**Kick-off: demo cell with a collaborative robot arm**

Our sales and training partners need a self-contained cell that shows a six-axis collaborative arm at work without a fence. It is an arm with gripper and camera on a cabinet, with five part nests and a safety scanner. We plan 2,000 a year. It is a premium product, and cost comes after reliability.

**Arm**
- Carries 10 kg at the tool face at full reach, gripper and camera included.
- Reaches at least 1.15 m from its upright axis to its last joint's axis.
- Every joint turns 300° either way, except where the arm meets itself or the cabinet, and reaches 100°/s.
- Repeats within ±0.1 mm.
- If power fails at standstill, the load sinks 30 mm at most.
- IP54, with no cables outside.
- Tool face to ISO 9409-1-50-4-M6, with a free eight-pin M8 socket beside it.

**Work**
- The demo parts weigh up to 1 kg, have a stem up to 18 mm thick, and sit on an 82° cone 70 mm across.
- The camera looks for the next part 200 to 350 mm beside the fingertips.

**Cell**
- Floor space 1,450 x 1,050 mm with the scanner, without the supply lead. Work surface 1.1 to 1.4 m high. Mass up to 350 kg.
- Two people roll it over a level floor. In use it must not tip.
- The inside is reached without tools.
- The bought scanner (275° view) watches front and right side, below 150 mm. The other sides stand against walls.

**Supply**
- The existing control box stands apart. It gives 48 V at 12 A, or 30 A for two seconds, and plans the moves within this. Average draw is 350 W.

We are precision machine builders and assemble by hand at benches. Tooling that pays only in mass production is out.

**Design reasoning**

## What full reach asks of the arm

I take links of 612.7 and 571.55 mm and a wrist offset of 119.85 mm. The last axis then lies 1,304 mm out. There 10 kg loads the shoulder with 10 × 9.81 × 1.304 = 128 Nm. The arm's own weight brings this to an estimated 254 Nm, and the elbow to 111 Nm. These two figures size the drives.

| Choice | Taken | Alternative, and why it loses |
|---|---|---|
| Reducer | strain wave, 101:1 | Planetary with 3 arc minutes of play: 1.1 mm at 1,304 mm, against ±0.1 |
| Joint sizes | 151, 116 and 88 mm | One size: gear and motor weigh 3.87 kg instead of 0.76, so three wrists add 9.3 kg × 9.81 × 1.18 m = 108 Nm, and the shoulder fails |
| Brake | pin in a star | Friction disc: its coil must hold back the full clamping spring; a pin's coil only lifts a pin |
| Wires | twisted along hollow axles | Slip rings: endless turning that nobody asks for, and contacts that wear |
| Arm's place | 255 mm behind the middle | In the middle, the front centre nest is 270 mm away, only 96 mm beyond the wrist's sideways offset |

## One hollow joint, six times

Each housing holds, from the output end, flange, gear with crossed roller bearing, bearing carrier, frameless motor, brake, heat plate and drive board. A hollow axle brings the output's angle to the board, so motor and output are both measured there.

| Axis | Gravity, Nm | Motor × 101 × 0.76 | Gear, average / repeated peak | Drive's peak | Brake slips at | Gear's momentary limit |
|---|---|---|---|---|---|---|
| Base | none when level | 264 | 281 / 433 | 330 | 503–647 | 841 |
| Shoulder | 254 | 264 | 281 / 433 | 330 | 503–647 | 841 |
| Elbow | 111 | 115 | 140 / 204 | 150 | 251–323 | 369 |
| Wrists | 24 | 38 | 39 / 54 | 54 | 84–108 | 110 |

Base and shoulder turn at 120°/s, the others at 180°/s. The large motor then runs at 2,020 rpm and makes 19.7 × 2.02 = 40 V, which leaves 8 V of the supply. The shoulder at rated torque and full speed gives 264 × 2.094 = 553 W and takes at least 553 / 0.76 = 728 W. That is over the 576 W of the continuous supply, so such a lift draws on the two-second reserve, and the joints can't all work hard at once.

## Holding on without power

A solenoid keeps a pin clear of a twelve-armed star on the motor shaft. Without current the pin drops between the arms. A hard stop could overload the gear, so disc springs clamp the star between friction facings, where it slips: 2 × 0.45 × 356 N × 0.020 m × 101 = 647 Nm in the shoulder at the springs' nominal force. Springs this thin may press 25 % harder by standard, which takes elbow and wrists to 404 and 135 Nm, over their gears' limits. They have to be sorted by force, and the wrists' made softer.

The price is free travel of 360° / 12 / 101 = 0.3° a joint. With the arm stretched out and the tool pointing outward, shoulder, elbow and first wrist let the fingertips sink (1,517 + 905 + 333) × 0.0052 = 14 mm. Stars with six arms would let them sink 29 mm, which leaves 1 mm for the slip, too little to catch an arm already falling. Slip takes 8 × 254 / (503 − 254) + 5 × 111 / (251 − 111) + 2 × 24 / (84 − 24) = 13 mm. With disc springs a third weaker, which slip from 335 and 167 Nm, it would take 36 mm. The sag is thus 14 + 13 = 27 mm, without the time the pins take to drop. Narrower gaps are harder for a pin to drop into. At full speed the shoulder's stay clear for 5.3 mm / 7 m/s = 0.8 ms, the elbow's and wrists' for only 0.5 ms, so the pin's spring has to be worked out for this and a power cut tested too.

## Wires that twist

The 48 V and a data pair run from board to board. In each joint they lie loose in a PTFE liner, and a grommet over the board holds them on the axis. A wrist has about 93 mm for this, so 300° means 3,200° a metre and a full turn 3,900°. The second figure is at or over what I expect such wires to bear, so the controller holds the wrists to 300°; the joints themselves have no stop there.

## Links and seams

A brake stop puts up to 647 Nm into the upper arm. Its tube is 110 mm across with 5.5 mm of wall at the bored ends: 647,000 / 44,900 mm³ = 14.4 MPa, or three times that at a pin hole, against a yield of 240 MPa. Stiffness sets the size, not strength. The forearm tube is 86 mm across with a 3 mm wall.

Every seam is a spigot in a port, clocked by a pin and held by radial screws under a rubber ring. A joint can thus be changed without opening its gear.

## Gripper and camera

A gear motor's 4.4 Nm on an 8 mm pinion radius gives 275 N a rack. Friction in the guides leaves an estimated 140 N at the fingertips. A 1 kg part needs 9.81 / (2 × 0.15) = 33 N at rest; 140 N hold it up to 32 m/s². Each jaw moves 10 mm, so the fingers open 20 mm.

The camera leans 31° outward. Its lens is 198 mm beside the tool axis and 122 mm behind the fingertips, so it looks 198 + 122 × tan 31° = 271 mm to the side. Its wires run in a groove of the bracket. Left open, the groove would show them and let water follow them inward, so a cover is bedded over it in silicone, which also fills the hole where they enter the gripper. The camera plate's slot is open at its outer end, so silicone closes the 3 mm between tongue and camera there as well. To change the camera, the cover is cut free.

## A cabinet that stays put

The arm is bolted through the worktop into a 15 mm steel plate on the welded frame. The cabinet weighs about 265 kg and its rear feet stand 335 mm behind the middle: 265 × 9.81 × 0.335 = 870 Nm against the 254 Nm of an arm stretched out backward. A sudden stop puts up to 647 Nm on it, which leaves (870 − 647) / 1.45 = 154 N for its sideways push at the shoulder, 1.45 m up. That push has to be worked out and tested; more of it needs feet farther out. On its feet the cell holds the castors 5 mm off the floor.

The scanner sits at the front right corner, turned 45°. Its 275° cover the 270° outside that corner. A wall close behind isn't cleared yet: turned to the rear, the shoulder joint ends 255 + 271 − 400 = 126 mm past the cabinet. Either the wall stands off, which the buyer has to settle, or the controller must bar these turns.

## Pieces

| Pieces | Material | Process, and what it asks |
|---|---|---|
| Housings, base, elbow fitting | A356 | Gravity die cast round sand cores, then machined; chills at the thick gear ring of the two larger sizes |
| Lids; cable supports | PC-ABS; PA6 | Injection moulded; 1.5° draft |
| Output flanges | 7075-T6 | Turned, hard anodised |
| Motor shafts, axles | C45 | Turned from tube, seats ground |
| Brake stars; washers | C45; spring steel | Laser cut and hardened; stamped |
| Tubes; tube ends | 6061-T6 | Sawn and bored; turned |
| Tool housing, tool flange, gripper body | 6061-T6 | Turned, then milled or drilled |
| Gripper head, fingers, camera bracket and its wire cover | 6061-T6 | Milled |
| Racks, pinion | 42CrMo4 | Milled or turned, teeth cut and hardened |
| Guide plate | phosphor bronze | Laser cut |
| Slide rings | PTFE | Turned and parted off |
| Frame; walls | S235; DC01 | Sawn tube and laser-cut plate, welded; the rear wall's two halves are screwed on |
| Nests | acetal | Milled |

Gears, motor kits, bearings, seals, solenoids, encoder rings, scanner, camera, force sensor, gripper motor, feet and castors are bought.

## Build order and service

1. Weld the cabinet, drill it for worktop and base, coat it and fit it out.
2. Build each joint on the bench: rear bearing and stator, shaft, carrier, gear, output; then brake, plate and board from the back.
3. Bond and pin the tubes. Stack joint on joint from the base upward, and lay the wires as the arm grows.
4. Fit the tooling, plug in its wires, seal the camera's under their cover and close the lids.

The joints' boards and plugs are reached under the lids; the tool's board needs the last seam opened. The cabinet's hatch sits on pins and two magnets. With it off, the side panel lifts out of its keyholes.

## Verdicts

| Target | Verdict |
|---|---|
| 2,000 a year, premium | processes chosen for it; not costed |
| 10 kg at full reach | not shown: 4 % in hand on estimated loads, with the load's centre at the tool face, 1,304 mm out; tilting the tool takes its face to 1,351 mm, and the elbow just past its rated 115 Nm, so the links have to be weighed and the elbow needs a stronger motor; force sensor to be tested |
| Reach 1.15 m | met, 1,304 mm |
| 300° either way | met, 360° in base and shoulder, in the base only if a wall behind stands off; the controller holds the wrists to 300°, to spare their wires; the elbow stops at 160°, where the arm folds onto itself, and the worktop limits the shoulder; wire life to be tested |
| 100°/s | met, 120 and 180°/s, within the supply's limit |
| ±0.1 mm | to be tested |
| Sag of 30 mm | to be tested: 14 mm of free travel and 13 mm of slip leave 3 mm for the time the pins take to drop; also whether the pins still catch an arm at full speed |
| IP54 | to be tested |
| No outside cables | met from the base upward, where only the supply lead leaves; the camera's wires lie under a sealed cover |
| Tool face; socket | met, four M6 on 50 mm, 31.5 mm recess, 6 mm pin; M8 with eight pins |
| Demo parts | met: 20 mm opening for 18, 78 mm pockets for 70, 140 N estimated for 33 |
| Camera's spot | met, 271 mm of 200 to 350 |
| Floor space | met on the floor, 1,300 x 938 mm of 1,450 x 1,050; 1,061 mm deep if the shoulder's overhang counts, which is to be asked and would need the arm farther forward |
| Work surface | met, 1,270 mm, within 1,100 to 1,400 |
| 350 kg | met, 300 kg estimated |
| Rolling by two people | to be tested |
| Not tipping | met at rest, factor 3; sudden stops to be tested |
| Access without tools | met |
| Scanner | met, its slot is open from 89 to 119 mm up, under 150 |
| 48 V, 12 A | met through planned moves; a lift's 728 W is half of the reserve's 1,440 W |
| 350 W average | to be tested |

Weak spots, the first two still open:
- The force sensor reads to 100 N and 10 Nm. A full payload weighs 98 N, which leaves no room for force control, and passes 10 Nm once its centre is more than 0.1 m from the sensor. Its maker has to confirm that the overload limit covers this and a brake stop, or a larger sensor goes in.
- The wrists' brakes slip just under their gears' limit, 108 against 110 Nm at the springs' nominal force, until they get softer ones.
- On its castors the cell has under 10 mm below the scanner shelf's screws, so it can't cross a threshold.
- The large housing is hardest to feed where port, barrel and rib meet. The first castings get X-rayed there.

design.py (build123d, millimetres) builds the pieces and their assembly, and ends with product, the parts list, where each made piece names the folder of its shop programs. Part 1 of 4:

FILE: design.py
"""Cobot demo cell: a six-axis 10 kg collaborative arm with gripper and camera, on a cabinet with five nests and a safety scanner."""

import math
from dataclasses import dataclass, replace
from functools import cache

from build123d import *


# ---- Axes
SHOULDER_HEIGHT, UPPER_ARM, FOREARM = 180.7, 612.7, 571.55
WRIST_1_OFFSET, WRIST_2_OFFSET, WRIST_3_OFFSET = 174.15, 119.85, 116.55
UPPER_ARM_OFFSET, FOREARM_OFFSET = 176, 39.3
POSE = {"base": 4.5, "shoulder": -40, "elbow": 138, "wrist 1": 37, "wrist 2": 19, "wrist 3": -1}  # from the upright arm
TURN_LIMIT, ELBOW_LIMIT = 360, 160  # the elbow module turns as far as the others, but the arm folds onto itself; the controller holds the wrists to 300

# ---- Fits and threads
LEAD_IN = 0.5
SLIP_FIT, GLUE_GAP, PRESS_FIT, CENTRING_FIT, BEARING_FIT = 0.05, 0.06, 0.03, 0.02, 0.01  # on the diameter
PITCH = {3: 0.5, 4: 0.7, 5: 0.8, 6: 1, 8: 1.25, 10: 1.5, 16: 1.5}
TAP_DRILL = {3: 2.5, 4: 3.3, 5: 4.2, 6: 5, 8: 6.8, 10: 8.5, 16: 14.5}
CLEARANCE = {3: 3.4, 4: 4.5, 5: 5.5, 6: 6.6, 8: 9, 10: 11}
COUNTERBORE = {3: 6, 4: 8, 6: 10.5}
COUNTERSINK = 2.24  # ISO 10642 head, in screw diameters
HEAD_SUNK, HEAD_ROOM = 0.3, 5  # depth of a countersunk head, and of a counterbore
RIVET_NUT, WELD_NUT = {5: (7, 12), 6: (9, 14)}, {8: (14, 6.5), 16: (24, 13)}  # across and long; the weld nuts are DIN 929

# ---- Joints
SEAM_GAP, SLIDE_RING_T = 1, 0.8
FLAT_RING_GRIP = 0.6
KEY_PIN, KEY_PIN_L, KEY_SLOT, KEY_DEPTH = 3, 10, 3.4, 6  # a spring pin clocks each seam
LID_SLOPE, LID_WALL, LID_PROUD, LID_RECESS, LID_BOSS, LID_FLOOR = 18, 2.5, 1.5, 6.4, 9.6, 2
LID_LIP, LID_PLAY, LID_SEAT = 3, 0.3, 0.5  # the lip centres the lid on its housing and hides the gasket
GASKET_T, GASKET_GAP, GASKET_W = 2.5, 1.7, 3.2  # closed-cell foam, squeezed by a third
DRAFT = 1.5
BEARING_W, SHAFT_SEAL_W = 7, 4
SHIM_T, SHIM_W = 1, 2.5  # chosen at assembly to leave the motor shaft 0.02 to 0.05 of end float
AXLE_BEARING_W, AXLE_SEAL_WALL = 4, 3
CARRIER_BRIM, CARRIER_SPIGOT, CARRIER_ROOM, CARRIER_CORD, CARRIER_GLAND = 4, 5, 0.3, 1.5, 2.1  # the gland is a chamfer for the O-ring
O_RING_ROOM, O_RING_SUNK = 0.5, 0.75  # a face groove's width over its O-ring's cord, and its depth in cords
POST_W, POST_THREAD, POST_ANGLES, STUD_SUNK = 8, 10, (60, 180, 300), 6
SPACER_L, BOARD_T, PAD_T = 5, 1.6, 5.5
ENCODER_D, TRACK_R, ENCODER_T, ENCODER_SCREW_L = 34, 13.5, 5, 6  # the radius lies between master and nonius track
ENCODER_CHIP, ENCODER_AIR, ENCODER_ROOF, ENCODER_SHIM, ENCODER_RANGE = 0.9, 0.5, 1.1, 0.5, 0.4  # the rings are set within this range either way
ENCODER_GAP = ENCODER_CHIP + ENCODER_AIR
GUIDE_H, GUIDE_T, GUIDE_ARM, GUIDE_BOSS, GUIDE_HOLE, GUIDE_SLEEVE = 10, 2.2, 5, 7, 4.2, 4
GUIDE_EYE, GUIDE_SLIT, GROMMET_LIP, GROMMET_MOUTH, GROMMET_SLIT = 7.5, 5, 1, 1.8, 0.2
STAR_ARMS, SOLENOID_ANGLE, NOSE_PITCH, PAD_ANGLE = 12, 210, 0.75, 110
FLATS_PLAY, SPRING_PRESS, CIRCLIP_PLAY = 0.12, 0.1, 0.1
LEAD_HOLE, LEAD_OFFSET, LEAD_WINDOW, LEAD_LEAN = 8, 7, 12, 25
BUSH_L, BUSH_WALL, BUSH_GRIP, LINER_WALL, PORT_CLIP_L, PORT_CLIP_Y = 6, 0.5, 0.1, 0.4, 8, -9
ARM_BUS, FORE_BUS, WRIST_BUS, TOOL_BUS = 4.2, 3.6, 3.1, 2.3  # the bundles' diameters


@dataclass(frozen=True)
class Back:
    """Shaft, brake, encoders and board: one set serves the three arm joints, another the three wrists"""
    name: str
    shaft: float
    shaft_bore: float
    hub_fit: float  # the top of r6, in the wave generator's H7 bore
    bearing: float
    shaft_seal: float
    axle: float
    axle_bore: float
    axle_bearing: float
    axle_seal_w: float
    star: float
    star_t: float
    clutch: float
    washer_t: float
    facing: float
    spring: tuple  # thickness, free and fitted height
    circlip: tuple  # DIN 471: groove, thickness, radial width
    encoder: float
    encoder_grip: float
    plate_t: float
    pad: tuple  # inner and outer radius, width
    stud: float
    post_r: float
    board_r: float
    board_flat: float
    solenoid_r: float
    solenoid_d: float
    solenoid_l: float
    solenoid_nose: float
    brake_pin: float
    lead_pitch: float

    hub = property(lambda b: b.shaft - 1)  # bores of wave generator and star
    axle_seat = property(lambda b: b.axle - 1)
    bearing_seat = property(lambda b: b.bearing - 2 * BEARING_FIT)
    axle_seal = property(lambda b: b.axle + 2 * AXLE_SEAL_WALL)
    encoder_seat = property(lambda b: b.hub - 0.15)  # the star runs on the same ground diameter
    encoder_seat_r = property(lambda b: b.encoder_seat / 2 + BEARING_FIT)
    flats = property(lambda b: b.hub - 1.2)
    brake_stroke = property(lambda b: b.star_t + 0.5)


@dataclass(frozen=True)
class Joint:
    """A joint module: z along its axis from the housing's front face, the side port along +x."""
    name: str
    back: Back
    d: float
    wall: float
    port_z: float
    port_x: float
    blend: float
    ring_w: float
    ring_t: float
    rim: float  # the lid's parting and top, over the port's axis
    top: float
    crown: float
    lid_edge: float
    lid_r: float
    lid_angles: tuple
    pillar: float
    spigot: float
    spigot_wall: float
    seam_screw: tuple  # diameter, length, count
    window: float
    flange_t: float
    seal: float
    seal_w: float
    gear: float
    gear_t: float
    gear_circle: float
    gear_screw: tuple
    race: float
    spline: float
    spline_t: float
    spline_circle: float
    flange_screw: tuple
    flange_places: int
    flange_ring: tuple  # O-ring: bore, cord
    flex: float
    brim_t: float
    carrier_t: float
    stator: float
    stack: float
    winding: float
    air_gap: float
    rotor_bore: float
    brake_springs: int

    brim_z = property(lambda j: j.flange_t + j.gear_t)
    shoulder_z = property(lambda j: j.brim_z + CARRIER_BRIM)
    pocket_z = property(lambda j: j.shoulder_z + CARRIER_SPIGOT + CARRIER_ROOM)
    race_z = property(lambda j: j.flange_t + j.spline_t + 1)
    gear_thread = property(lambda j: j.gear_screw[0] + 5.5)
    deck_z = property(lambda j: j.shoulder_z + j.gear_thread + j.gear_screw[0] + 1)
    window_top = property(lambda j: j.port_z + math.sqrt((j.spigot / 2 - 2) ** 2 - (j.window / 2) ** 2) - 2)
    carrier_z = property(lambda j: j.brim_z + j.carrier_t)
    front_bearing_z = property(lambda j: j.carrier_z - BEARING_W - 1)
    shaft_seal_z = property(lambda j: j.front_bearing_z - SHIM_T - 1 - SHAFT_SEAL_W)
    axle_seal_z = property(lambda j: j.flange_t + 1 + LEAD_IN + j.back.axle_seal_w)
    stack_z = property(lambda j: j.carrier_z + 1 + j.winding)
    lead_z = property(lambda j: j.stack_z + j.stack + j.winding)
    lead_r = property(lambda j: j.stator / 2 - j.winding / 2 - 0.3)
    rear_bearing_z = property(lambda j: j.stack_z + j.stack + j.winding + 1)
    hub_z = property(lambda j: j.rear_bearing_z + BEARING_W + 1.5)
    clutch_z = property(lambda j: j.hub_z + 0.5)
    star_z = property(lambda j: j.clutch_z + j.back.washer_t + j.back.facing)
    spring_z = property(lambda j: j.star_z + j.back.star_t + j.back.facing + j.back.washer_t)
    circlip_z = property(lambda j: j.spring_z + j.back.spring[2] + (j.brake_springs - 1) * j.back.spring[0])
    shaft_top = property(lambda j: j.board_z - ENCODER_GAP - ENCODER_ROOF - ENCODER_SHIM)
    post_z = property(lambda j: j.star_z + j.back.star_t + 1)
    board_z = property(lambda j: j.post_z + j.back.plate_t + SPACER_L)
    guide_z = property(lambda j: j.board_z + BOARD_T + GUIDE_H)
    output_ring_z = property(lambda j: j.board_z + BOARD_T + ENCODER_GAP)
    pillar_z = property(lambda j: j.guide_z if j.lid_angles == POST_ANGLES else j.post_z)
    lid_z = property(lambda j: j.port_z + j.top)
    lid_depth = property(lambda j: j.lid_z - j.pillar_z - j.pillar)
    seat_r = property(lambda j: j.d / 2 - j.ring_t)
    ring_bore = property(lambda j: 2 * j.seat_r - FLAT_RING_GRIP)
    port = property(lambda j: Pos(j.port_x, 0, j.port_z) * Rot(0, 90, 0))
    parting = property(lambda j: Pos(0, 0, j.port_z + j.rim) * Rot(0, -LID_SLOPE, 0))


ARM = Back("Arm", shaft=35, shaft_bore=24, hub_fit=0.05, bearing=47, shaft_seal=42, axle=20, axle_bore=17, axle_bearing=27, axle_seal_w=4,
           star=72, star_t=2.5, clutch=46, washer_t=1, facing=0.5, spring=(0.6, 1.45, 0.89), circlip=(32.3, 1.5, 3.8), encoder=37, encoder_grip=2.7,
           plate_t=5, pad=(24.5, 50, 30), stud=35, post_r=48, board_r=52.5, board_flat=39,
           solenoid_r=33, solenoid_d=16, solenoid_l=26, solenoid_nose=8, brake_pin=4, lead_pitch=1.9)
HAND = Back("Wrist", shaft=25, shaft_bore=19, hub_fit=0.04, bearing=37, shaft_seal=32, axle=15, axle_bore=12, axle_bearing=21, axle_seal_w=3,
            star=52, star_t=2, clutch=33, washer_t=0.5, facing=0.5, spring=(0.35, 1.1, 0.7), circlip=(22.9, 1.2, 3), encoder=ENCODER_D, encoder_grip=2.2,
            plate_t=3, pad=(19, 37, 20), stud=32, post_r=35, board_r=39.5, board_flat=28,
            solenoid_r=24, solenoid_d=11, solenoid_l=20, solenoid_nose=6, brake_pin=3, lead_pitch=1.55)
LARGE = Joint("Large", ARM, d=151, wall=4.5, port_z=81, port_x=UPPER_ARM_OFFSET - 81 - SEAM_GAP, blend=6, ring_w=12, ring_t=1.5,
              rim=57, top=95, crown=144, lid_edge=6, lid_r=66, lid_angles=(30, 90, 150, 210, 270, 330), pillar=55,
              spigot=138, spigot_wall=8, seam_screw=(4, 12, 12), window=44, flange_t=8, seal=130, seal_w=6,
              gear=142, gear_t=42, gear_circle=132, gear_screw=(5, 40, 12), race=114,
              spline=110, spline_t=14, spline_circle=100, flange_screw=(5, 30, 16), flange_places=16, flange_ring=(88, 1.5), flex=82, brim_t=3.5,
              carrier_t=6, stator=94, stack=26, winding=7, air_gap=65, rotor_bore=52, brake_springs=2)
ELBOW = Joint("Elbow", ARM, d=116, wall=4, port_z=67.2, port_x=72, blend=5, ring_w=10, ring_t=1.5,
              rim=44, top=71, crown=108, lid_edge=6, lid_r=ARM.post_r, lid_angles=POST_ANGLES, pillar=16,
              spigot=105, spigot_wall=7, seam_screw=(3, 10, 12), window=38, flange_t=6, seal=100, seal_w=5,
              gear=110, gear_t=34, gear_circle=102, gear_screw=(4, 35, 12), race=88,
              spline=85, spline_t=10, spline_circle=77, flange_screw=(4, 25, 16), flange_places=16, flange_ring=(66, 1.5), flex=62, brim_t=3.5,
              carrier_t=5, stator=76, stack=18, winding=6, air_gap=54, rotor_bore=42, brake_springs=1)
WRIST = Joint("Wrist", HAND, d=88, wall=3.5, port_z=WRIST_2_OFFSET - 61 - SEAM_GAP, port_x=61, blend=4, ring_w=9, ring_t=1.2,
              rim=33, top=55, crown=80, lid_edge=5, lid_r=HAND.post_r, lid_angles=POST_ANGLES, pillar=12,
              spigot=78, spigot_wall=6.5, seam_screw=(3, 10, 8), window=30, flange_t=5, seal=72, seal_w=4,
              gear=80, gear_t=26.5, gear_circle=74, gear_screw=(3, 30, 12), race=63,
              spline=60, spline_t=6.5, spline_circle=54, flange_screw=(3, 16, 16), flange_places=20, flange_ring=(46, 1), flex=44, brim_t=3,
              carrier_t=4, stator=50, stack=14, winding=4.5, air_gap=36, rotor_bore=30, brake_springs=1)
LONG_WRIST = replace(WRIST, port_z=WRIST_1_OFFSET - FOREARM_OFFSET - WRIST.port_x - SEAM_GAP, port_x=68, pillar=27)
GEAR_RATIO = 101  # 200 and 202 teeth, the circular spline is the output

# ---- Base, tubes and elbow fitting
BASE_D, BASE_FOOT, BASE_SEAT, BASE_WALL, BASE_BORE = 190, 20, 18, 7, 140
BASE_H = SHOULDER_HEIGHT - LARGE.port_z - SEAM_GAP
BASE_CIRCLE, BASE_BOLT_HOLE, BASE_SCALLOP, BASE_PIN, BASE_PIN_DEPTH, GLAND_THREAD = 170, 8.5, 18, 8, 12, 10
BASE_PIN_SLOT, WASHER_T = 11, 1.6
LEAD_Z, LEAD_D, LEAD_INSIDE, LEAD_END, PLUG_D, PLUG_NECK, PLUG_L = 12, 9, 28, 376, 25, 36, 80
UPPER_TUBE, UPPER_WALL, FORE_TUBE, FORE_WALL = 110, 6, 86, 3  # walls
TUBE_LAP, TUBE_GLUE, TUBE_SKIM, END_WALL, CLIP_L, CLIP_H = 40, 0.2, 0.5, 4, 12, 5
TUBE_PIN, TUBE_PIN_L, TUBE_PIN_Z, TUBE_PIN_HOLE = 4, 10, 12, 4.1  # flush and painted over
SHOULDER_FLARE, ELBOW_FLARE, FORE_FLARE, WRIST_FLARE = 26, 14, 26, 10
FITTING_L = UPPER_ARM_OFFSET - FOREARM_OFFSET - ELBOW.port_z - SEAM_GAP
FITTING_BEND = FITTING_L - ELBOW.ring_w
UPPER_TUBE_L = UPPER_ARM - LARGE.port_x - ELBOW.port_x - SHOULDER_FLARE - ELBOW_FLARE
FORE_TUBE_L = FOREARM - FITTING_L - LONG_WRIST.port_x - FORE_FLARE - WRIST_FLARE

# ---- Tool end: the flange is ISO 9409-1-50-4-M6
TOOL_L = WRIST_3_OFFSET - WRIST.port_z - SEAM_GAP
TOOL_D, TOOL_T, TOOL_PROUD, TOOL_CIRCLE, TOOL_RECESS, TOOL_RECESS_DEPTH, TOOL_PIN = 63, 10, 7, 50, 31.5, 6, 6
TOOL_BORE, SENSOR_D, SENSOR_T, SENSOR_ANGLE, TOOL_WEB = 20, 60, 11, 22.5, 5
TOOL_FLOOR = TOOL_L - TOOL_T - SENSOR_T - TOOL_WEB
TOOL_BOARD_D, TOOL_BOARD_CIRCLE, TOOL_BOARD_ANGLE, TOOL_SPACER = 60, 50, 60, 6
SENSOR_LEAD_R, SENSOR_LEAD_HOLE, SENSOR_CORD = 26, 6, 2.5
TOOL_GROMMET_T, TOOL_BUNDLE = 2.4, 3.3
TIE_Y, TIE_HOLE, TIE_PITCH = 8, 3, 6  # a cable tie holds the bus on the tool board
SOCKET_DEPTH, SOCKET_D, SOCKET_PITCH, SOCKET_OUT = 25, 8, 1, 10  # M8 socket, IEC 61076-2-104

# ---- Gripper, from the tool face; the jaws move along y
GRIPPER_D, GRIPPER_X, GRIPPER_Y, GRIPPER_COVE = 70, 58, 56, 10
COUPLING_Z, COVE_Z, BODY_Z, BAND_Z, HEAD_Z = 22, 54, 105, 108, 124
COUPLING_SPIGOT, COUPLING_LAP, COUPLING_ROOM, COUPLING_FLOOR, COUPLING_PIN_DEPTH = 63, 14, 46, 8, 5.5
BODY_BORE, BODY_ROOF, BODY_SCREW_Z, CAMERA_LEAD_Z = 48, 6, 29, 14
MOTOR_D, MOTOR_L, MOTOR_PILOT, MOTOR_CIRCLE, MOTOR_SHAFT, MOTOR_FLATS = 36, 60, 20, 30, 8, 6
MODULE, PINION_TEETH, PINION_T, PINION_ROOM, PINION_ROOM_DEPTH, BACKLASH = 0.8, 20, 7, 19, 7.6, 0.06
PINION_HUB, PINION_HUB_L, PINION_SCREW_L = 13.8, 5.5, 4
PINION_R = MODULE * PINION_TEETH / 2
RACK_GAPS, RACK_T, RACK_L, RACK_BACK, RACK_CORNER, RACK_PLAY, RACK_HEAD_ROOM = 9, 7, 42, 17.5, 2.2, 0.14, 4  # the play before anodising
RACK_W, RACK_X = RACK_BACK - PINION_R + MODULE, (RACK_BACK + PINION_R - MODULE) / 2
JAW_W, JAW_L, JAW_T, JAW_Z, STROKE = 32, 26, 5.5, 119, 10
NECK_W, NECK_L, NECK_X, NECK_Y, NECK_SUNK, NECK_GAP, JAW_GAP = 6, 14.5, 13, 7.5, 1, 0.5, 0.3  # the rack's neck, from the jaw's gripping edge
GUIDE_PLATE, BAND_PLAY, BAND_TAB = (53, RACK_L + STROKE, 65), 0.4, 7  # the plate's sides and its circle
HEAD_SCREWS, HEAD_THREAD, HEAD_DOWELS, HEAD_DOWEL, HEAD_DOWEL_L, HEAD_DOWEL_DEPTH = (45, 36), 8, [(22.5, 10), (-22.5, -10)], 3, 10, 4
BAND_LEAD, BAND_LEAD_HOLE = (21, 0), 5
RACK_SCREWS, FINGER_SCREWS = [(NECK_X, NECK_Y + side * 4) for side in (-1, 1)], [(-4.5, 17), (4.5, 17)]
FINGER_W, FINGER_L, FINGER_ROOT, FINGER_HEEL, FINGER_TAPER, FINGER_HOLE, FINGER_HOLES = 17, 92, 26, 6, 16, 5, (51, 77)
FINGER_T, FINGER_FOOT, FINGER_FILLET = 9, 11, 4

# ---- Camera, in the plane of its bracket
CAMERA_LEAN, BRACKET_BORE = 31, GRIPPER_D + 0.2
BRACKET_T, BRACKET_W, BRACKET_TOP, BRACKET_FOOT, BRACKET_CORNER = 15, 90, 59, 66, 30
BRACKET_DOWEL, BRACKET_DOWEL_L, DOWEL_FIT = 6, 30, 0.01  # m6 in H7
TONGUE_W, TONGUE_L, GROOVE_W, GROOVE_DEPTH, CAMERA_LEAD = 24, 68, 7, 6.5, 86
COVER_L, COVER_W, COVER_T, COVER_ROOM, COVER_GAP = 35, 28, 5, 3, 0.2  # over the groove, from the camera plate to the gripper
CAMERA_H, CAMERA_W, CAMERA_L, CAMERA_EDGE = 100, 56, 111, 6
CAMERA_PLATE_T, CAMERA_PLATE_FLOOR, CROSS_SCREWS, CAMERA_SCREWS = 21, 3, (106, 124), (76, 40)
CAMERA_X = -BRACKET_FOOT - CAMERA_H / 2
LENS_OFFSET, LENS_RING_D, LENS_RING_L, LENS_D, LENS_TIP, LENS_L = -20, 42, 14, 23, 17, 22

# ---- Cabinet
CABINET_W, CABINET_D, CABINET_TOP, SKIRT_Z, SHEET_T = 1210, 800, 1270, 22, 2
WALL_H = CABINET_TOP - SKIRT_Z
FRAME_W, FRAME_D = CABINET_W - 2 * SHEET_T, CABINET_D - 2 * SHEET_T
TUBE, TUBE_WALL, TUBE_CORNER, WORKTOP_T, FLOOR_Z, FLOOR_T = 40, 3, 4, 15, 120, 10
FRAME_FOOT, FRAME_TOP = FLOOR_Z + FLOOR_T, CABINET_TOP - WORKTOP_T
POST_X, POST_Y = (FRAME_W - TUBE) / 2, (FRAME_D - TUBE) / 2
ARM_Y, BACKING_W, BACKING_T = 255, 206, 15
OPENING_W, OPENING_TOP, OPENING_SILL, HATCH_H, PANEL_GAP = 650, 20, 40, 153, 1.5
ENTRY_D, ENTRY_DROP = 32, 148
JAMB_W, JAMB_T, STUD_Y = 60, 3, 310
HATCH_PINS, HATCH_CATCHES, PANEL_STUDS = (1200, 1115), (1150,), (1060, 630, 200)  # heights
STUD_D, STUD_HEAD, STUD_FOOT, STUD_PLAY, WELD_GAP, HATCH_PIN_L = 5, 9, 10, 0.5, 0.1, 12
KEYHOLE, KEYHOLE_LIFT, CATCH_D, CATCH_HOLE, CATCH_L = 12, 12, 12, 12.5, 10
GRIP_L, GRIP_W, HAND_HOLE, HAND_HOLE_X, HAND_HOLE_Z, WORKTOP_GAP = 560, 25, (110, 32), 300, 200, 2
REAR_H, REAR_SCREW_HEIGHTS = (WALL_H - SHEET_T) / 2, (-130, 230)  # two panels of 12 kg; heights from their middles
REAR_Z = SKIRT_Z + REAR_H / 2, CABINET_TOP - REAR_H / 2
REAR_SCREWS = [middle + z for middle in REAR_Z for z in REAR_SCREW_HEIGHTS]
FRONT_HOLE, FRONT_HOLE_D, EARTH_BOLT = (514, 73), 27, (462, 69)
FOOT_X, FOOT_Y, FOOT_D, FOOT_H, FOOT_THREAD, FOOT_L, FOOT_HOLE = 540, 335, 100, 20, 16, 150, 18
CASTOR_X, CASTOR_Y, CASTOR_PLATE, CASTOR_HOLES, CASTOR_PLATE_T = 340, 310, 80, 60, 7  # they swivel clear of walls and feet
CASTOR_H, CASTOR_TRAIL, WHEEL_D, WHEEL_W, WHEEL_AXLE = 115, 35, 80, 30, 12
NEST_PITCH, FRONT_NEST_Y, REAR_NEST_Y, SMALL_NEST, LARGE_NEST, NEST_T, NEST_CORNER = 460, -270, 252, 200, 250, 15, 6
POCKET_D, POCKET_ANGLE, NEST_SCREW_R, NEST_DOWEL_R, NEST_PIN_X, NEST_PIN, NEST_PIN_HOLE = 78, 82, 66, 54, 64, 8, 8.2
UNDERPLATE_SCREWS, UNDERPLATE_THREAD, WORKTOP_SCREWS, NEST_SCREW_SUNK = 150, 10, 120, 7
SHELF_W, SHELF_H, SHELF_T, SHELF_OUT, SHELF_SIDE = 112, 71, 4, 103, 2
TAIL_L, TAIL_W, TAIL_ROOT, SHELF_PILLAR_D, SHELF_THREAD, SHELF_PILLARS = 100, 22, 36, 20, 16, [(-22, 32), (-84, -30)]
SCANNER_L, SCANNER_W, SCANNER_Z, SCANNER_BASE, SCANNER_BODY, SCANNER_H, SCANNER_HEAD = 98, 102, 36, 7, 30, 75, 85
SCANNER_SCREWS, SCANNER_SCREW_Z, SCANNER_LEAD = (17, 61), 48, (12, 60)
SCANNER_DISPLAY, SCANNER_LAMPS, SCANNER_CORNER = (-33, 56), [(-29, 47), (-22, 51)], 10
SCANNER_SHIM = (SHELF_W - SCANNER_W) / 2 - SHELF_T  # chosen to suit the bent and coated shelf


# ======== Sketches and features that many pieces share

def polar(r, angle):
    return r * math.cos(math.radians(angle)), r * math.sin(math.radians(angle))


def bolt_circle(d, count, start=0):
    return [polar(d / 2, start + 360 * k / count) for k in range(count)]


def grid(x, y):
    return [(i * x / 2, k * y / 2) for i in (-1, 1) for k in (-1, 1)]


def at_height(points, z):
    return [Pos(x, y, z) for x, y in points]


def from_below(points, z):
    return [Pos(x, y, z) * Rot(180, 0, 0) for x, y in points]


def radial(r, z, angles):
    """Places on a cylinder, their z pointing outward."""
    return [Rot(0, 0, a) * Pos(r, 0, z) * Rot(0, 90, 0) for a in angles]


def chamfered(corners):
    """Corners (r, z), (r, z, chamfer) or (r, z, 0, radius of the arc that arrives there) as points (r, z, radius)."""
    points = []
    for before, corner, after in zip(corners[-1:] + corners[:-1], corners, corners[1:] + corners[:1]):
        r, z, size, radius = (*corner, 0, 0)[:4]
        for other in (before, after) if size else ():
            share = size / math.dist(other[:2], (r, z))
            points.append((r + (other[0] - r) * share, z + (other[1] - z) * share, 0))
        if not size:
            points.append((r, z, radius))
    return points


def half_section(corners, plane=Plane.XZ):
    points = chamfered(corners)
    with BuildSketch(plane) as sketch:
        with BuildLine():
            for a, b in zip(points[-1:] + points[:-1], points):
                RadiusArc(a[:2], b[:2], b[2]) if b[2] else Line(a[:2], b[:2])
        make_face()
    return sketch.sketch


def ring_profile(bore, outside, width, edge=0):
    return [(bore / 2, 0, edge), (outside / 2, 0, edge), (outside / 2, width, edge), (bore / 2, width, edge)]


def turned(corners):
    with BuildPart() as piece:
        revolve(half_section(corners), Axis.Z)
    return piece.part


UP, DOWN = (Align.CENTER, Align.CENTER, Align.MIN), (Align.CENTER, Align.CENTER, Align.MAX)


def drill(places, d, depth):
    with Locations(*places):
        Cylinder(d / 2, depth, align=DOWN, mode=Mode.SUBTRACT)


def tap_blind(places, d, depth):
    drill(places, d, depth)
    drill(places, TAP_DRILL[d], depth + 3 * PITCH[d])


def counterbore(places, d, head_depth, depth):
    drill(places, COUNTERBORE[d], head_depth)
    drill(places, CLEARANCE[d], depth)


def countersink(places, d, depth):
    mouth, r = COUNTERSINK * d / 2 + HEAD_SUNK, CLEARANCE[d] / 2
    cutter = turned([(0, 0), (mouth, 0), (r, r - mouth), (r, -depth), (0, -depth)])
    with Locations(*places):
        add(cutter, rotation=(0, 0, 30), mode=Mode.SUBTRACT)


# ======== Seams: a spigot in a port, clocked by a pin and held by radial screws under the flat ring

def seam_places(j, r):
    count = j.seam_screw[2]
    return radial(r, -j.ring_w / 2, [360 * (k + 0.5) / count for k in range(count)])


def key_place(j):
    return radial(j.spigot / 2, -KEY_DEPTH / 2 - 0.5, [0])[0]


def port_corners(j, stock=0):
    """A port's end from outside to inside, its face at z = 0. With stock it is as cast."""
    r, ledge = j.d / 2, j.spigot / 2 - 2
    if stock:
        return [(r, -j.ring_w), (r, stock), (ledge, stock)]
    return [(r, -j.ring_w), (j.seat_r, -j.ring_w), (j.seat_r, 0), (j.spigot / 2, 0, LEAD_IN), (j.spigot / 2, -j.ring_w), (ledge, -j.ring_w)]


def cut_port_holes(j, seam):
    countersink([seam * p for p in seam_places(j, j.seat_r)], j.seam_screw[0], j.seat_r - j.spigot / 2 + 1)
    with Locations(seam * Pos((j.seat_r + j.spigot / 2) / 2, 0, 0)):
        Box(j.seat_r - j.spigot / 2 + 1, KEY_SLOT, KEY_DEPTH, align=DOWN, mode=Mode.SUBTRACT)


def cut_spigot_holes(j, seam):
    drill([seam * p for p in seam_places(j, j.spigot / 2)], j.seam_screw[0], j.spigot_wall + 1)
    drill([seam * key_place(j)], KEY_PIN, j.spigot_wall + 1)


def flat_ring(j):
    return turned(ring_profile(j.ring_bore, j.d, j.ring_w))


def slide_ring_profile(j):
    return ring_profile(j.spigot + 0.3, j.d - 1, SLIDE_RING_T)


# ======== Joint housings and lids

def housing_profile(j, stock=0):
    """Outer wall, deck, motor sleeve and rear bearing hub, then the bores down to the front face."""
    r, b, top, edge = j.d / 2, j.back, j.lid_z, 0 if stock else LEAD_IN
    sleeve, ring = j.stator / 2 + j.wall, j.gear_circle / 2 - j.gear_screw[0] - 1
    web_z = min(j.pocket_z + j.wall + 2, j.deck_z - 1)
    outside = [(r, -stock), (r, top), (r - j.wall, top), (r - j.wall, j.deck_z, 2), (ring, j.deck_z), (ring - 2, web_z), (sleeve, web_z, 1.5),
               (sleeve, j.rear_bearing_z + j.wall + 2, 1.5), (b.bearing / 2 + 5, j.rear_bearing_z + j.wall + 2), (b.bearing / 2 + 4, j.hub_z + stock)]
    lip, room = b.bearing / 2 - 1.5 - stock, j.stator / 2 - 1 - stock
    seat = [] if stock else [(lip, j.rear_bearing_z + BEARING_W), (b.bearing_seat / 2, j.rear_bearing_z + BEARING_W), (b.bearing_seat / 2, j.rear_bearing_z, edge)]
    stator = [] if stock else [(room, j.stack_z + j.stack), (j.stator / 2, j.stack_z + j.stack), (j.stator / 2, j.pocket_z, edge)]
    bores = [(lip, j.hub_z + stock), *(seat or [(lip, j.rear_bearing_z - stock)]), (room, j.rear_bearing_z - stock), *(stator or [(room, j.pocket_z - stock)]),
             (j.race / 2 - stock, j.pocket_z - stock), (j.race / 2 - stock, j.shoulder_z - stock, 0 if stock else CARRIER_GLAND),
             (j.gear / 2 - stock, j.shoulder_z - stock), (j.gear / 2 - stock, edge - stock)]
    return outside + bores + [(j.gear / 2 + edge, 0)] * (not stock)


def lead_angle(j):
    return math.degrees(math.asin(LEAD_OFFSET / j.lead_r))


def post_points(j):
    return list(dict.fromkeys([polar(j.back.post_r, a) for a in POST_ANGLES] + [polar(j.lid_r, a) for a in j.lid_angles]))


@cache
def housing_skin(j):
    """Barrel and side port as one blended solid, up to the port's ring seat."""
    r, root = j.d / 2, j.port_x - j.ring_w
    with BuildPart() as skin:
        Cylinder(r, j.lid_z, align=UP, rotation=(0, 0, 180))
        with Locations(Pos(0, 0, j.port_z) * Rot(0, 90, 0)):
            Cone(r - 2, r, root, align=UP)
        fillet([e for e in skin.edges() if e.geom_type == GeomType.BSPLINE], j.blend)
    return skin.part


@cache
def housing_casting(j, stock=0):
    r, root, ledge = j.d / 2, j.port_x - j.ring_w, j.spigot / 2 - 2
    profile, across = housing_profile(j, stock), Plane(j.port * Rot(90, 0, 0))
    with BuildPart() as port_room:
        with Locations(j.port):
            Cylinder(ledge, j.port_x - 0.6 * r, align=DOWN)
        Cylinder(r, j.lid_z, align=UP, rotation=(0, 0, 180), mode=Mode.SUBTRACT)
    with BuildPart() as casting:
        add(housing_skin(j))
        if stock:
            Cylinder(r, stock, align=DOWN, rotation=(0, 0, 180))
        revolve(half_section([(0, j.lid_z), *profile[2:], (0, -stock)], Plane.XZ.rotated((0, 0, 180))), Axis.Z, mode=Mode.SUBTRACT)
        add(port_room.part, mode=Mode.SUBTRACT)
        revolve(half_section(port_corners(j, stock) + [(ledge, -j.ring_w - 1), (r - 2, -j.ring_w - 1)], across), Axis(j.port))
        with BuildSketch(Plane.YZ.offset(j.gear_circle / 2 - 4)):  # cable window from the port to the board
            with Locations((0, (j.deck_z + 4 + j.window_top) / 2)):
                RectangleRounded(j.window, j.window_top - j.deck_z - 4, 6)
        extrude(amount=r + 5 - j.gear_circle / 2, mode=Mode.SUBTRACT)
        with BuildSketch(Plane.XY.offset(j.pocket_z + 2)):  # ribs that carry heat plate and lid
            for angles, inner in ((POST_ANGLES, j.stator / 2 + j.wall - 1), (j.lid_angles, j.lid_r - POST_W / 2)):
                with Locations(*[Rot(0, 0, a) * Pos((inner + r - 1) / 2, 0) for a in angles]):
                    Rectangle(r - 1 - inner, POST_W)
        extrude(amount=j.post_z + stock - j.pocket_z - 2)
        with Locations(*[Rot(0, 0, a) * Pos(j.back.post_r, 0, j.post_z + stock) for a in POST_ANGLES]):
            Box(POST_W, POST_W, j.post_z + stock - j.rear_bearing_z - 1, align=DOWN)
        with BuildSketch(Plane(Rot(0, 0, lead_angle(j)) * Pos(0, 0, j.lead_z - 2))):  # the motor's leads go through here behind the stator
            with Locations((j.stator / 2 - j.winding + 0.5, 0)):
                RectangleRounded(j.winding + j.wall + 3, LEAD_WINDOW, 2, align=(Align.MIN, Align.CENTER))
        extrude(amount=j.post_z - j.lead_z + 2, mode=Mode.SUBTRACT)
        split(bisect_by=Plane(j.parting).offset(stock), keep=Keep.BOTTOM)
    return casting.part


def housing(j):
    with BuildPart() as piece:
        add(housing_casting(j))
        tap_blind(from_below(bolt_circle(j.gear_circle, j.gear_screw[2]), j.shoulder_z), j.gear_screw[0], j.gear_thread)
        tap_blind(at_height(post_points(j), j.post_z), 3, POST_THREAD)
        cut_port_holes(j, j.port)
    return piece.part


def lid_rim(j):
    """The plane of the lid's rim; the lid's top is at z = 0."""
    return Plane(Pos(0, 0, GASKET_GAP / math.cos(math.radians(LID_SLOPE)) - j.lid_z) * j.parting)


@cache
def lid_form(j, inset=0):
    r = j.d / 2 + LID_PROUD - inset - LID_SEAT * bool(inset)  # the rim widens into the gasket's seat
    with BuildPart() as form:
        with BuildSketch(lid_rim(j)):
            Ellipse(r / math.cos(math.radians(LID_SLOPE)), r)
        with BuildSketch(Plane.XY.offset(-inset)):
            Circle(j.crown / 2 - inset)
        loft()
        fillet(form.edges().sort_by(Axis.Z)[-1], j.lid_edge - inset)
    return form.part


def lid_points(j):
    return [polar(j.lid_r, a) for a in j.lid_angles]


def drafted(d, height):
    """Radii at the narrow and the wide end, and the height, of a drafted boss or recess."""
    return d / 2, d / 2 + height * math.tan(math.radians(DRAFT)), height


def lid_lip(j, r):
    with BuildPart() as lip:
        for drop, radius in zip((0, LID_LIP), drafted(2 * r, LID_LIP)):
            with BuildSketch(Plane(Pos(0, 0, -drop) * lid_rim(j).location)):
                Ellipse(radius / math.cos(math.radians(LID_SLOPE)), radius)
        loft()
    return lip.part


@cache
def lid_room(j):
    with BuildPart() as room:
        add(lid_form(j, LID_WALL))
        with BuildSketch(Plane.XY.offset(-j.lid_depth)):  # screw bosses, tied to the skirt
            with Locations(*[Rot(0, 0, a) * Pos(j.lid_r + LID_BOSS / 2, 0) for a in j.lid_angles]):
                SlotCenterToCenter(LID_BOSS, LID_BOSS)
        extrude(amount=j.lid_depth, taper=-DRAFT, mode=Mode.SUBTRACT)
        add(lid_lip(j, j.d / 2 + LID_PLAY))
    return room.part


@cache
def lid_outside(j):
    with BuildPart() as outside:
        add([lid_form(j), lid_lip(j, j.d / 2 + LID_PROUD)])
        with Locations(*at_height(lid_points(j), LID_FLOOR - j.lid_depth)):
            Cone(*drafted(LID_RECESS, j.lid_depth), align=UP, mode=Mode.SUBTRACT)
            Cylinder(CLEARANCE[3] / 2, LID_FLOOR, align=DOWN, mode=Mode.SUBTRACT)
    return outside.part


def lid(j):
    with BuildPart() as piece:
        add(lid_outside(j))
        add(lid_room(j), mode=Mode.SUBTRACT)
    return piece.part


def lid_gasket(j):
    long = j.d / 2 / math.cos(math.radians(LID_SLOPE))
    with BuildPart() as piece:
        with BuildSketch():
            Ellipse(long, j.d / 2)
            Ellipse(long - GASKET_W, j.d / 2 - GASKET_W, mode=Mode.SUBTRACT)
        extrude(amount=GASKET_T)
    return piece.part


# ======== Inside the joints

def flange_profile(j):
    spigot, foot, top = (j.spigot - SLIP_FIT) / 2, -SEAM_GAP - j.ring_w, j.flange_t + 2.5
    cup, seat = j.spigot / 2 - j.spigot_wall, j.back.axle_seat / 2
    return [(seat, 0, LEAD_IN), (cup, 0), (cup, foot, LEAD_IN), (spigot, foot, LEAD_IN), (spigot, 0), (j.seal / 2, 0), (j.seal / 2, top, 1),
            (j.spline / 2, top, LEAD_IN), (j.spline / 2, j.flange_t), (seat, j.flange_t, 0.3)]


def flange_points(j):
    """The reducer's sixteen output holes: evenly spaced, or in size 17 on twenty places with every fifth left out."""
    return [p for k, p in enumerate(bolt_circle(j.spline_circle, j.flange_places)) if j.flange_places == j.flange_screw[2] or k % 5]


def flange_groove(j):
    """Middle radius, width and depth."""
    bore, cord = j.flange_ring
    return (bore + cord) / 2, cord + O_RING_ROOM, O_RING_SUNK * cord


def output_flange(j):
    """An O-ring under the circular spline keeps the gear's grease from the screw holes; the screws have flange sealant under their heads."""
    r, width, depth = flange_groove(j)
    with BuildPart() as piece:
        revolve(half_section(flange_profile(j)), Axis.Z)
        revolve(Pos(0, 0, j.flange_t - depth) * half_section(ring_profile(2 * r - width, 2 * r + width, depth)), Axis.Z, mode=Mode.SUBTRACT)
        drill(at_height(flange_points(j), j.flange_t), CLEARANCE[j.flange_screw[0]], j.flange_t)
        cut_spigot_holes(j, Pos(0, 0, -SEAM_GAP))
    return piece.part


def axle_profile(j):
    """Its knurled foot is sealed into the flange with retaining compound; a seal and a bearing in the motor shaft run on its ground length."""
    b, step, top = j.back, j.output_ring_z - ENCODER_RANGE, j.output_ring_z + ENCODER_T
    foot, body, neck = (b.axle_seat + PRESS_FIT) / 2, (b.axle - BEARING_FIT) / 2, (b.axle_seat - 2 * BEARING_FIT) / 2
    return [(b.axle_bore / 2, 0, 0.3), (foot, 0, 0.3), (foot, j.flange_t), (body, j.flange_t),
            (body, step, 0.2), (neck, step), (neck, top, 0.3), (b.axle_bore / 2, top, 0.3)]


def shaft_profile(j):
    b, foot, top = j.back, j.flange_t + 1, j.shaft_top
    hub, tail, seat, shoulder = (b.hub + b.hub_fit) / 2, b.encoder_seat_r, (b.shaft + BEARING_FIT) / 2, b.shaft / 2 + 1.5
    rotor, collar, front = (j.rotor_bore - GLUE_GAP) / 2, j.rotor_bore / 2 + 1, j.front_bearing_z + BEARING_W
    pocket = (b.axle_bearing - BEARING_FIT) / 2
    return [(b.axle_seal / 2, foot, 0.4), (hub, foot, LEAD_IN), (hub, j.race_z + 2), (seat, j.race_z + 3), (seat, front), (shoulder, front),
            (shoulder, j.stack_z - 2), (collar, j.stack_z - 2), (collar, j.stack_z), (rotor, j.stack_z), (rotor, j.stack_z + j.stack + 1, LEAD_IN),
            (shoulder, j.stack_z + j.stack + 1), (shoulder, j.rear_bearing_z), (seat, j.rear_bearing_z), (seat, j.clutch_z), (tail, j.clutch_z),
            (tail, top, 0.3), (pocket, top, 0.3), (pocket, top - AXLE_BEARING_W),
            (b.shaft_bore / 2, top - AXLE_BEARING_W), (b.shaft_bore / 2, j.axle_seal_z), (b.axle_seal / 2, j.axle_seal_z)]


def motor_shaft(j):
    b = j.back
    groove, width, _ = b.circlip
    with BuildPart() as piece:
        revolve(half_section(shaft_profile(j)), Axis.Z)
        revolve(Pos(0, 0, j.circlip_z - CIRCLIP_PLAY) * half_section(ring_profile(groove, b.hub, width + CIRCLIP_PLAY)), Axis.Z, mode=Mode.SUBTRACT)
        with Locations(*[(0, side * (b.flats / 2 + 1), j.clutch_z) for side in (-1, 1)]):  # two flats drive the brake's washers
            Box(b.hub, 2, j.shaft_top - j.clutch_z, align=UP, mode=Mode.SUBTRACT)
    return piece.part


def carrier_profile(j):
    """Its ledge takes the wave generator's pull, through the shim, and the housing's lip its push."""
    b, seal_z, ledge_z, top = j.back, j.shaft_seal_z, j.front_bearing_z - SHIM_T, j.shoulder_z + CARRIER_SPIGOT
    rim, spigot, skirt = (j.gear - CARRIER_ROOM) / 2, (j.race + CENTRING_FIT) / 2, j.stator / 2 + LEAD_IN
    nose, lip, seat = min(b.bearing / 2 + 4, j.flex / 2 - 1.2), b.shaft / 2 + 1, (b.bearing + BEARING_FIT) / 2
    return [(lip, seal_z - 1.5), (nose, seal_z - 1.5, 1), (nose, j.brim_z), (rim, j.brim_z), (rim, j.shoulder_z, LEAD_IN), (spigot, j.shoulder_z),
            (spigot, top, LEAD_IN), (skirt, top), (skirt, j.carrier_z), (seat, j.carrier_z, LEAD_IN), (seat, ledge_z),
            (b.shaft_seal / 2, ledge_z, LEAD_IN), (b.shaft_seal / 2, seal_z), (lip, seal_z)]


def bearing_carrier(j):
    """The gear's screws clamp its brim between flexspline and housing; its spigot, a light press fit, centres it."""
    with BuildPart() as piece:
        revolve(half_section(carrier_profile(j)), Axis.Z)
        drill(from_below(bolt_circle(j.gear_circle, j.gear_screw[2]), j.brim_z), CLEARANCE[j.gear_screw[0]], CARRIER_BRIM)
    return piece.part


def brake_star(b):
    """The solenoid's pin drops between the arms when the power goes. Disc springs clamp the star between two keyed washers, where it slips in a hard stop."""
    with BuildPart() as piece:
        with BuildSketch() as outline:
            Circle(b.solenoid_r - b.brake_pin)
            with PolarLocations(b.star / 4, STAR_ARMS):
                Rectangle(b.star / 2, 2 * b.brake_pin)
            fillet(outline.vertices(), 1.5)
        extrude(amount=b.star_t)
        Hole(b.hub / 2)
        chamfer([e for e in piece.edges().filter_by(GeomType.CIRCLE).group_by(Axis.Z)[0] if e.is_closed], 0.3)
    return piece.part


def brake_washer(b):
    with BuildSketch() as hole:
        Circle(b.hub / 2)
        Rectangle(b.clutch, b.flats + FLATS_PLAY, mode=Mode.INTERSECT)
    with BuildPart() as piece:
        Cylinder(b.clutch / 2, b.washer_t, align=UP)
        extrude(hole.sketch, b.washer_t, mode=Mode.SUBTRACT)
    return piece.part


def brake_facing(b):
    """Bonded to a washer, and run dry."""
    return turned(ring_profile(b.hub + 0.2, b.clutch, b.facing))


def brake_spring(b):
    """A disc spring as fitted: its rim presses on the washer, its bore under the circlip."""
    (t, _, height), bore, r = b.spring, b.hub / 2 + 0.1, b.clutch / 2
    return turned([(r, -SPRING_PRESS), (r, t - SPRING_PRESS), (bore, height + SPRING_PRESS), (bore, height + SPRING_PRESS - t)])


def circlip(b):
    groove, t, width = b.circlip
    with BuildPart() as piece:
        revolve(half_section(ring_profile(groove, groove + 2 * width, t)), Axis.Z)
        Box(3, b.hub, t, align=(Align.CENTER, Align.MIN, Align.MIN), mode=Mode.SUBTRACT)
        drill([Pos(*polar((groove + width) / 2, 90 + side * 14), t) for side in (-1, 1)], width / 2, t)
    return piece.part


def board_blank(b, thickness, centre_hole, solenoid_hole, screw_hole):
    """The outline that heat plate and drive board share; the wires pass the flat."""
    with BuildPart() as piece:
        with BuildSketch():
            Circle(b.board_r)
            split(bisect_by=Plane.YZ.offset(b.board_flat), keep=Keep.BOTTOM)
            Circle(centre_hole / 2, mode=Mode.SUBTRACT)
        extrude(amount=thickness)
        drill(at_height([polar(b.solenoid_r, SOLENOID_ANGLE)], thickness), solenoid_hole, thickness)
        drill(at_height([polar(b.post_r, a) for a in POST_ANGLES], thickness), screw_hole, thickness)
    return piece.part


def heat_plate(b):
    return board_blank(b, b.plate_t, b.clutch + 2, b.solenoid_nose, CLEARANCE[3])


def drive_board(b):
    return board_blank(b, BOARD_T, b.axle + 1, b.solenoid_d + 1, 3.2)


def cable_support(b):
    """A spider over the board: the grommet in its eye holds the wires on the axis, so that they twist along the axle."""
    feet = [polar(b.post_r, a) for a in POST_ANGLES]
    with BuildPart() as piece:
        with BuildSketch(Plane.XY.offset(GUIDE_H - GUIDE_T)):
            Circle(GUIDE_EYE)
            with Locations(*[Rot(0, 0, a) * Pos(b.post_r / 2, 0) for a in POST_ANGLES]):
                Rectangle(b.post_r, GUIDE_ARM)
        extrude(amount=GUIDE_T)
        with Locations(*feet):
            Cone(*drafted(GUIDE_BOSS, GUIDE_H), align=UP)
            Cone(*drafted(GUIDE_HOLE, GUIDE_H), align=UP, mode=Mode.SUBTRACT)
        drill([Pos(0, 0, GUIDE_H)], GUIDE_EYE, GUIDE_T)
        with Locations((GUIDE_ARM, 0, GUIDE_H)):  # the bundle goes in from the side
            Box(2 * GUIDE_ARM, GUIDE_SLIT, GUIDE_T, align=DOWN, mode=Mode.SUBTRACT)
    return piece.part

def bus_grommet(bundle):
    """Split, with both mouths rounded so that the twisting wires meet no edge."""
    eye, r, brim, end = bundle / 2, GUIDE_EYE / 2, GUIDE_EYE / 2 + GROMMET_LIP, GUIDE_T / 2 + GROMMET_LIP
    with BuildPart() as piece:
        revolve(half_section([(eye, -end), (brim, -end), (brim, -GUIDE_T / 2), (r, -GUIDE_T / 2), (r, GUIDE_T / 2), (brim, GUIDE_T / 2), (brim, end), (eye, end)]), Axis.Z)
        fillet(piece.edges().filter_by(GeomType.CIRCLE).sort_by(SortBy.RADIUS)[:2], GROMMET_MOUTH)
        Box(GUIDE_EYE, GROMMET_SLIT, 2 * end, align=(Align.MIN, Align.CENTER, Align.CENTER), mode=Mode.SUBTRACT)
    return piece.part


def circular_spline(j):
    with BuildPart() as piece:
        revolve(half_section(ring_profile(j.flex + 0.2, j.spline - CENTRING_FIT, j.spline_t, LEAD_IN)), Axis.Z)
        drill(at_height(flange_points(j), j.spline_t), CLEARANCE[j.flange_screw[0]], j.spline_t)
    return piece.part


def race_width(j):
    return j.brim_z - j.brim_t - j.race_z


def race_thread(j):
    return round(0.7 * race_width(j))


def inner_race(j):
    width, r = race_width(j) - 0.5, j.race / 2 - 0.05
    with BuildPart() as piece:
        revolve(half_section(ring_profile(j.flex + 3, 2 * r, width)), Axis.Z)
        drill(from_below(flange_points(j), 0), j.flange_screw[0], race_thread(j))
    return piece.part


def outer_race(j):
    with BuildPart() as piece:
        revolve(half_section(ring_profile(j.race, j.gear - CENTRING_FIT, race_width(j), LEAD_IN)), Axis.Z)
        drill(from_below(bolt_circle(j.gear_circle, j.gear_screw[2]), 0), CLEARANCE[j.gear_screw[0]], race_width(j))
    return piece.part


def flexspline(j, wall=0.5):
    r, brim, rim, foot = j.flex / 2, j.brim_z - j.brim_t, (j.gear - CENTRING_FIT) / 2, j.flange_t + 0.5
    with BuildPart() as piece:
        revolve(half_section([(r - wall, foot), (r, foot), (r, brim + 1), (j.race / 2 - 3, brim + 1), (j.race / 2 - 3, brim), (rim, brim),
                              (rim, j.brim_z, LEAD_IN), (j.race / 2 - 3, j.brim_z), (j.race / 2 - 3, brim + 1 + wall), (r - wall, brim + 1 + wall)]), Axis.Z)
        drill(at_height(bolt_circle(j.gear_circle, j.gear_screw[2]), j.brim_z), CLEARANCE[j.gear_screw[0]], j.brim_t)
    return piece.part


def wave_generator(j):
    return turned(ring_profile(j.back.hub, j.flex - 1.1, j.spline_t + 2, 0.3))


def stator(j):
    bore, r = j.air_gap / 2 + 0.4, (j.stator - GLUE_GAP) / 2
    return turned([(bore, 0), (bore + 0.5, -j.winding, 1), (r - 1.5, -j.winding, 1), (r - 1.5, 0), (r, 0), (r, j.stack, 0.3), (r - 1.5, j.stack),
                   (r - 1.5, j.stack + j.winding, 1), (bore + 0.5, j.stack + j.winding, 1), (bore, j.stack)])


def rotor(j):
    return turned(ring_profile(j.rotor_bore, j.air_gap, j.stack, LEAD_IN))


def lip_seal(shaft, outside, width):
    lip, r = shaft / 2, outside / 2
    return turned([(lip + 0.8, 0), (r, 0, 0.4), (r, width, 0.4), (r - 1.2, width), (r - 1.2, 1.2), (lip + 1.6, 1.2), (lip + 1, width - 0.5), (lip, width - 0.5), (lip, width - 1.2)])


def bearing_inner(b):
    return turned(ring_profile(b.shaft, b.shaft + 3.8, BEARING_W, 0.3))


def bearing_outer(b):
    return turned(ring_profile(b.shaft + 4.2, b.bearing, BEARING_W, 0.3))


def bearing_shim(b):
    return turned(ring_profile(b.bearing - 2 * SHIM_W, b.bearing - 0.2, SHIM_T))


def axle_bearing_inner(b):
    return turned(ring_profile(b.axle, b.axle + 2.6, AXLE_BEARING_W, 0.2))


def axle_bearing_outer(b):
    return turned(ring_profile(b.axle + 3, b.axle_bearing, AXLE_BEARING_W, 0.2))


def o_ring(bore, cord):
    with BuildPart() as piece:
        Torus((bore + cord) / 2, cord / 2)
    return piece.part


def motor_encoder_ring(b):
    """A cup, lightly pressed over the shaft's end and down onto the shim; a puller takes it off for work on the brake."""
    bore, seat, r, top = b.axle / 2 + 0.5, b.encoder_seat / 2, b.encoder / 2, ENCODER_SHIM + ENCODER_ROOF
    return turned([(seat, -b.encoder_grip, 0.2), (r, -b.encoder_grip, 0.2), (r, top, 0.2), (bore, top), (bore, ENCODER_SHIM), (seat, ENCODER_SHIM)])


def encoder_shim(b):
    """Chosen with a depth gauge from the board's spacers to the shaft's end, it sets the air gap to 0.5."""
    return turned(ring_profile(b.axle_bearing - 2, b.hub - 0.5, ENCODER_SHIM))


def encoder_screw_place(r):
    return radial(r, ENCODER_T / 2, [180])[0]


def output_encoder_ring(b):
    """Slid down onto a feeler gauge over its sensor and held by a set screw; it comes off for a change of the board."""
    with BuildPart() as piece:
        revolve(half_section(ring_profile(b.axle_seat, ENCODER_D, ENCODER_T)), Axis.Z)
        drill([encoder_screw_place(ENCODER_D / 2)], 3, ENCODER_D / 2)
    return piece.part


def solenoid(b):
    bore, roof = b.brake_pin / 2 + 0.03, 0.75 * b.solenoid_l
    return turned([(bore, -b.plate_t), (b.solenoid_nose / 2, -b.plate_t), (b.solenoid_nose / 2, 0), (b.solenoid_d / 2, 0),
                   (b.solenoid_d / 2, b.solenoid_l, LEAD_IN), (0, b.solenoid_l), (0, roof), (bore + 1, roof), (bore + 1, 2), (bore, 2)])


def brake_pin(b):
    r, tip, plunger, roof = b.brake_pin / 2, -b.plate_t - 0.3, 2 + b.brake_stroke, 0.75 * b.solenoid_l
    return turned([(0, tip), (r, tip, LEAD_IN), (r, plunger), (r + 1, plunger), (r + 1, roof), (0, roof)])


def thermal_pad(b):
    """It lies under all six transistors."""
    inner, outer, width = b.pad
    with BuildPart() as piece:
        with Locations(((inner + outer) / 2, 0)):
            Box(outer - inner, width, PAD_T, align=UP)
    return piece.part


def cable_bush(b):
    """It guards the wires at the axle's mouth; the bus plugs pass its bore."""
    r, grip = b.axle_bore / 2, (b.axle_bore + BUSH_GRIP) / 2
    return turned([(r - BUSH_WALL, -1.5, 1), (r + 1.5, -1.5), (r + 1.5, 0), (grip, 0), (grip, BUSH_L, 0.3), (r - BUSH_WALL, BUSH_L)])


def axle_liner(j):
    """The wires glide on it from the bush to the axle's far end."""
    bore = j.back.axle_bore
    return turned(ring_profile(bore - 2 * LINER_WALL, bore + BUSH_GRIP, j.output_ring_z + ENCODER_T - BUSH_L))


def make_large_housing(): return housing(LARGE)
def make_elbow_housing(): return housing(ELBOW)
def make_long_wrist_housing(): return housing(LONG_WRIST)
def make_wrist_housing(): return housing(WRIST)
def make_large_lid(): return lid(LARGE)
def make_elbow_lid(): return lid(ELBOW)
def make_wrist_lid(): return lid(WRIST)
def make_large_lid_gasket(): return lid_gasket(LARGE)
def make_elbow_lid_gasket(): return lid_gasket(ELBOW)
def make_wrist_lid_gasket(): return lid_gasket(WRIST)
def make_large_flat_ring(): return flat_ring(LARGE)
def make_elbow_flat_ring(): return flat_ring(ELBOW)
def make_wrist_flat_ring(): return flat_ring(WRIST)
def make_large_slide_ring(): return turned(slide_ring_profile(LARGE))
def make_elbow_slide_ring(): return turned(slide_ring_profile(ELBOW))
def make_wrist_slide_ring(): return turned(slide_ring_profile(WRIST))
def make_large_output_flange(): return output_flange(LARGE)
def make_elbow_output_flange(): return output_flange(ELBOW)
def make_wrist_output_flange(): return output_flange(WRIST)
def make_large_hollow_axle(): return turned(axle_profile(LARGE))
def make_elbow_hollow_axle(): return turned(axle_profile(ELBOW))
def make_wrist_hollow_axle(): return turned(axle_profile(WRIST))
def make_large_motor_shaft(): return motor_shaft(LARGE)
def make_elbow_motor_shaft(): return motor_shaft(ELBOW)
def make_wrist_motor_shaft(): return motor_shaft(WRIST)
def make_large_bearing_carrier(): return bearing_carrier(LARGE)
def make_elbow_bearing_carrier(): return bearing_carrier(ELBOW)
def make_wrist_bearing_carrier(): return bearing_carrier(WRIST)
def make_arm_brake_star(): return brake_star(ARM)
def make_wrist_brake_star(): return brake_star(HAND)
def make_arm_brake_washer(): return brake_washer(ARM)
def make_wrist_brake_washer(): return brake_washer(HAND)
def make_arm_heat_plate(): return heat_plate(ARM)
def make_wrist_heat_plate(): return heat_plate(HAND)
def make_arm_drive_board(): return drive_board(ARM)
def make_wrist_drive_board(): return drive_board(HAND)
def make_arm_cable_support(): return cable_support(ARM)
def make_wrist_cable_support(): return cable_support(HAND)


# ======== Base, tubes and elbow fitting

BASE_BOLTS, BASE_PINS = bolt_circle(BASE_CIRCLE, 4, 45), bolt_circle(BASE_CIRCLE, 2)
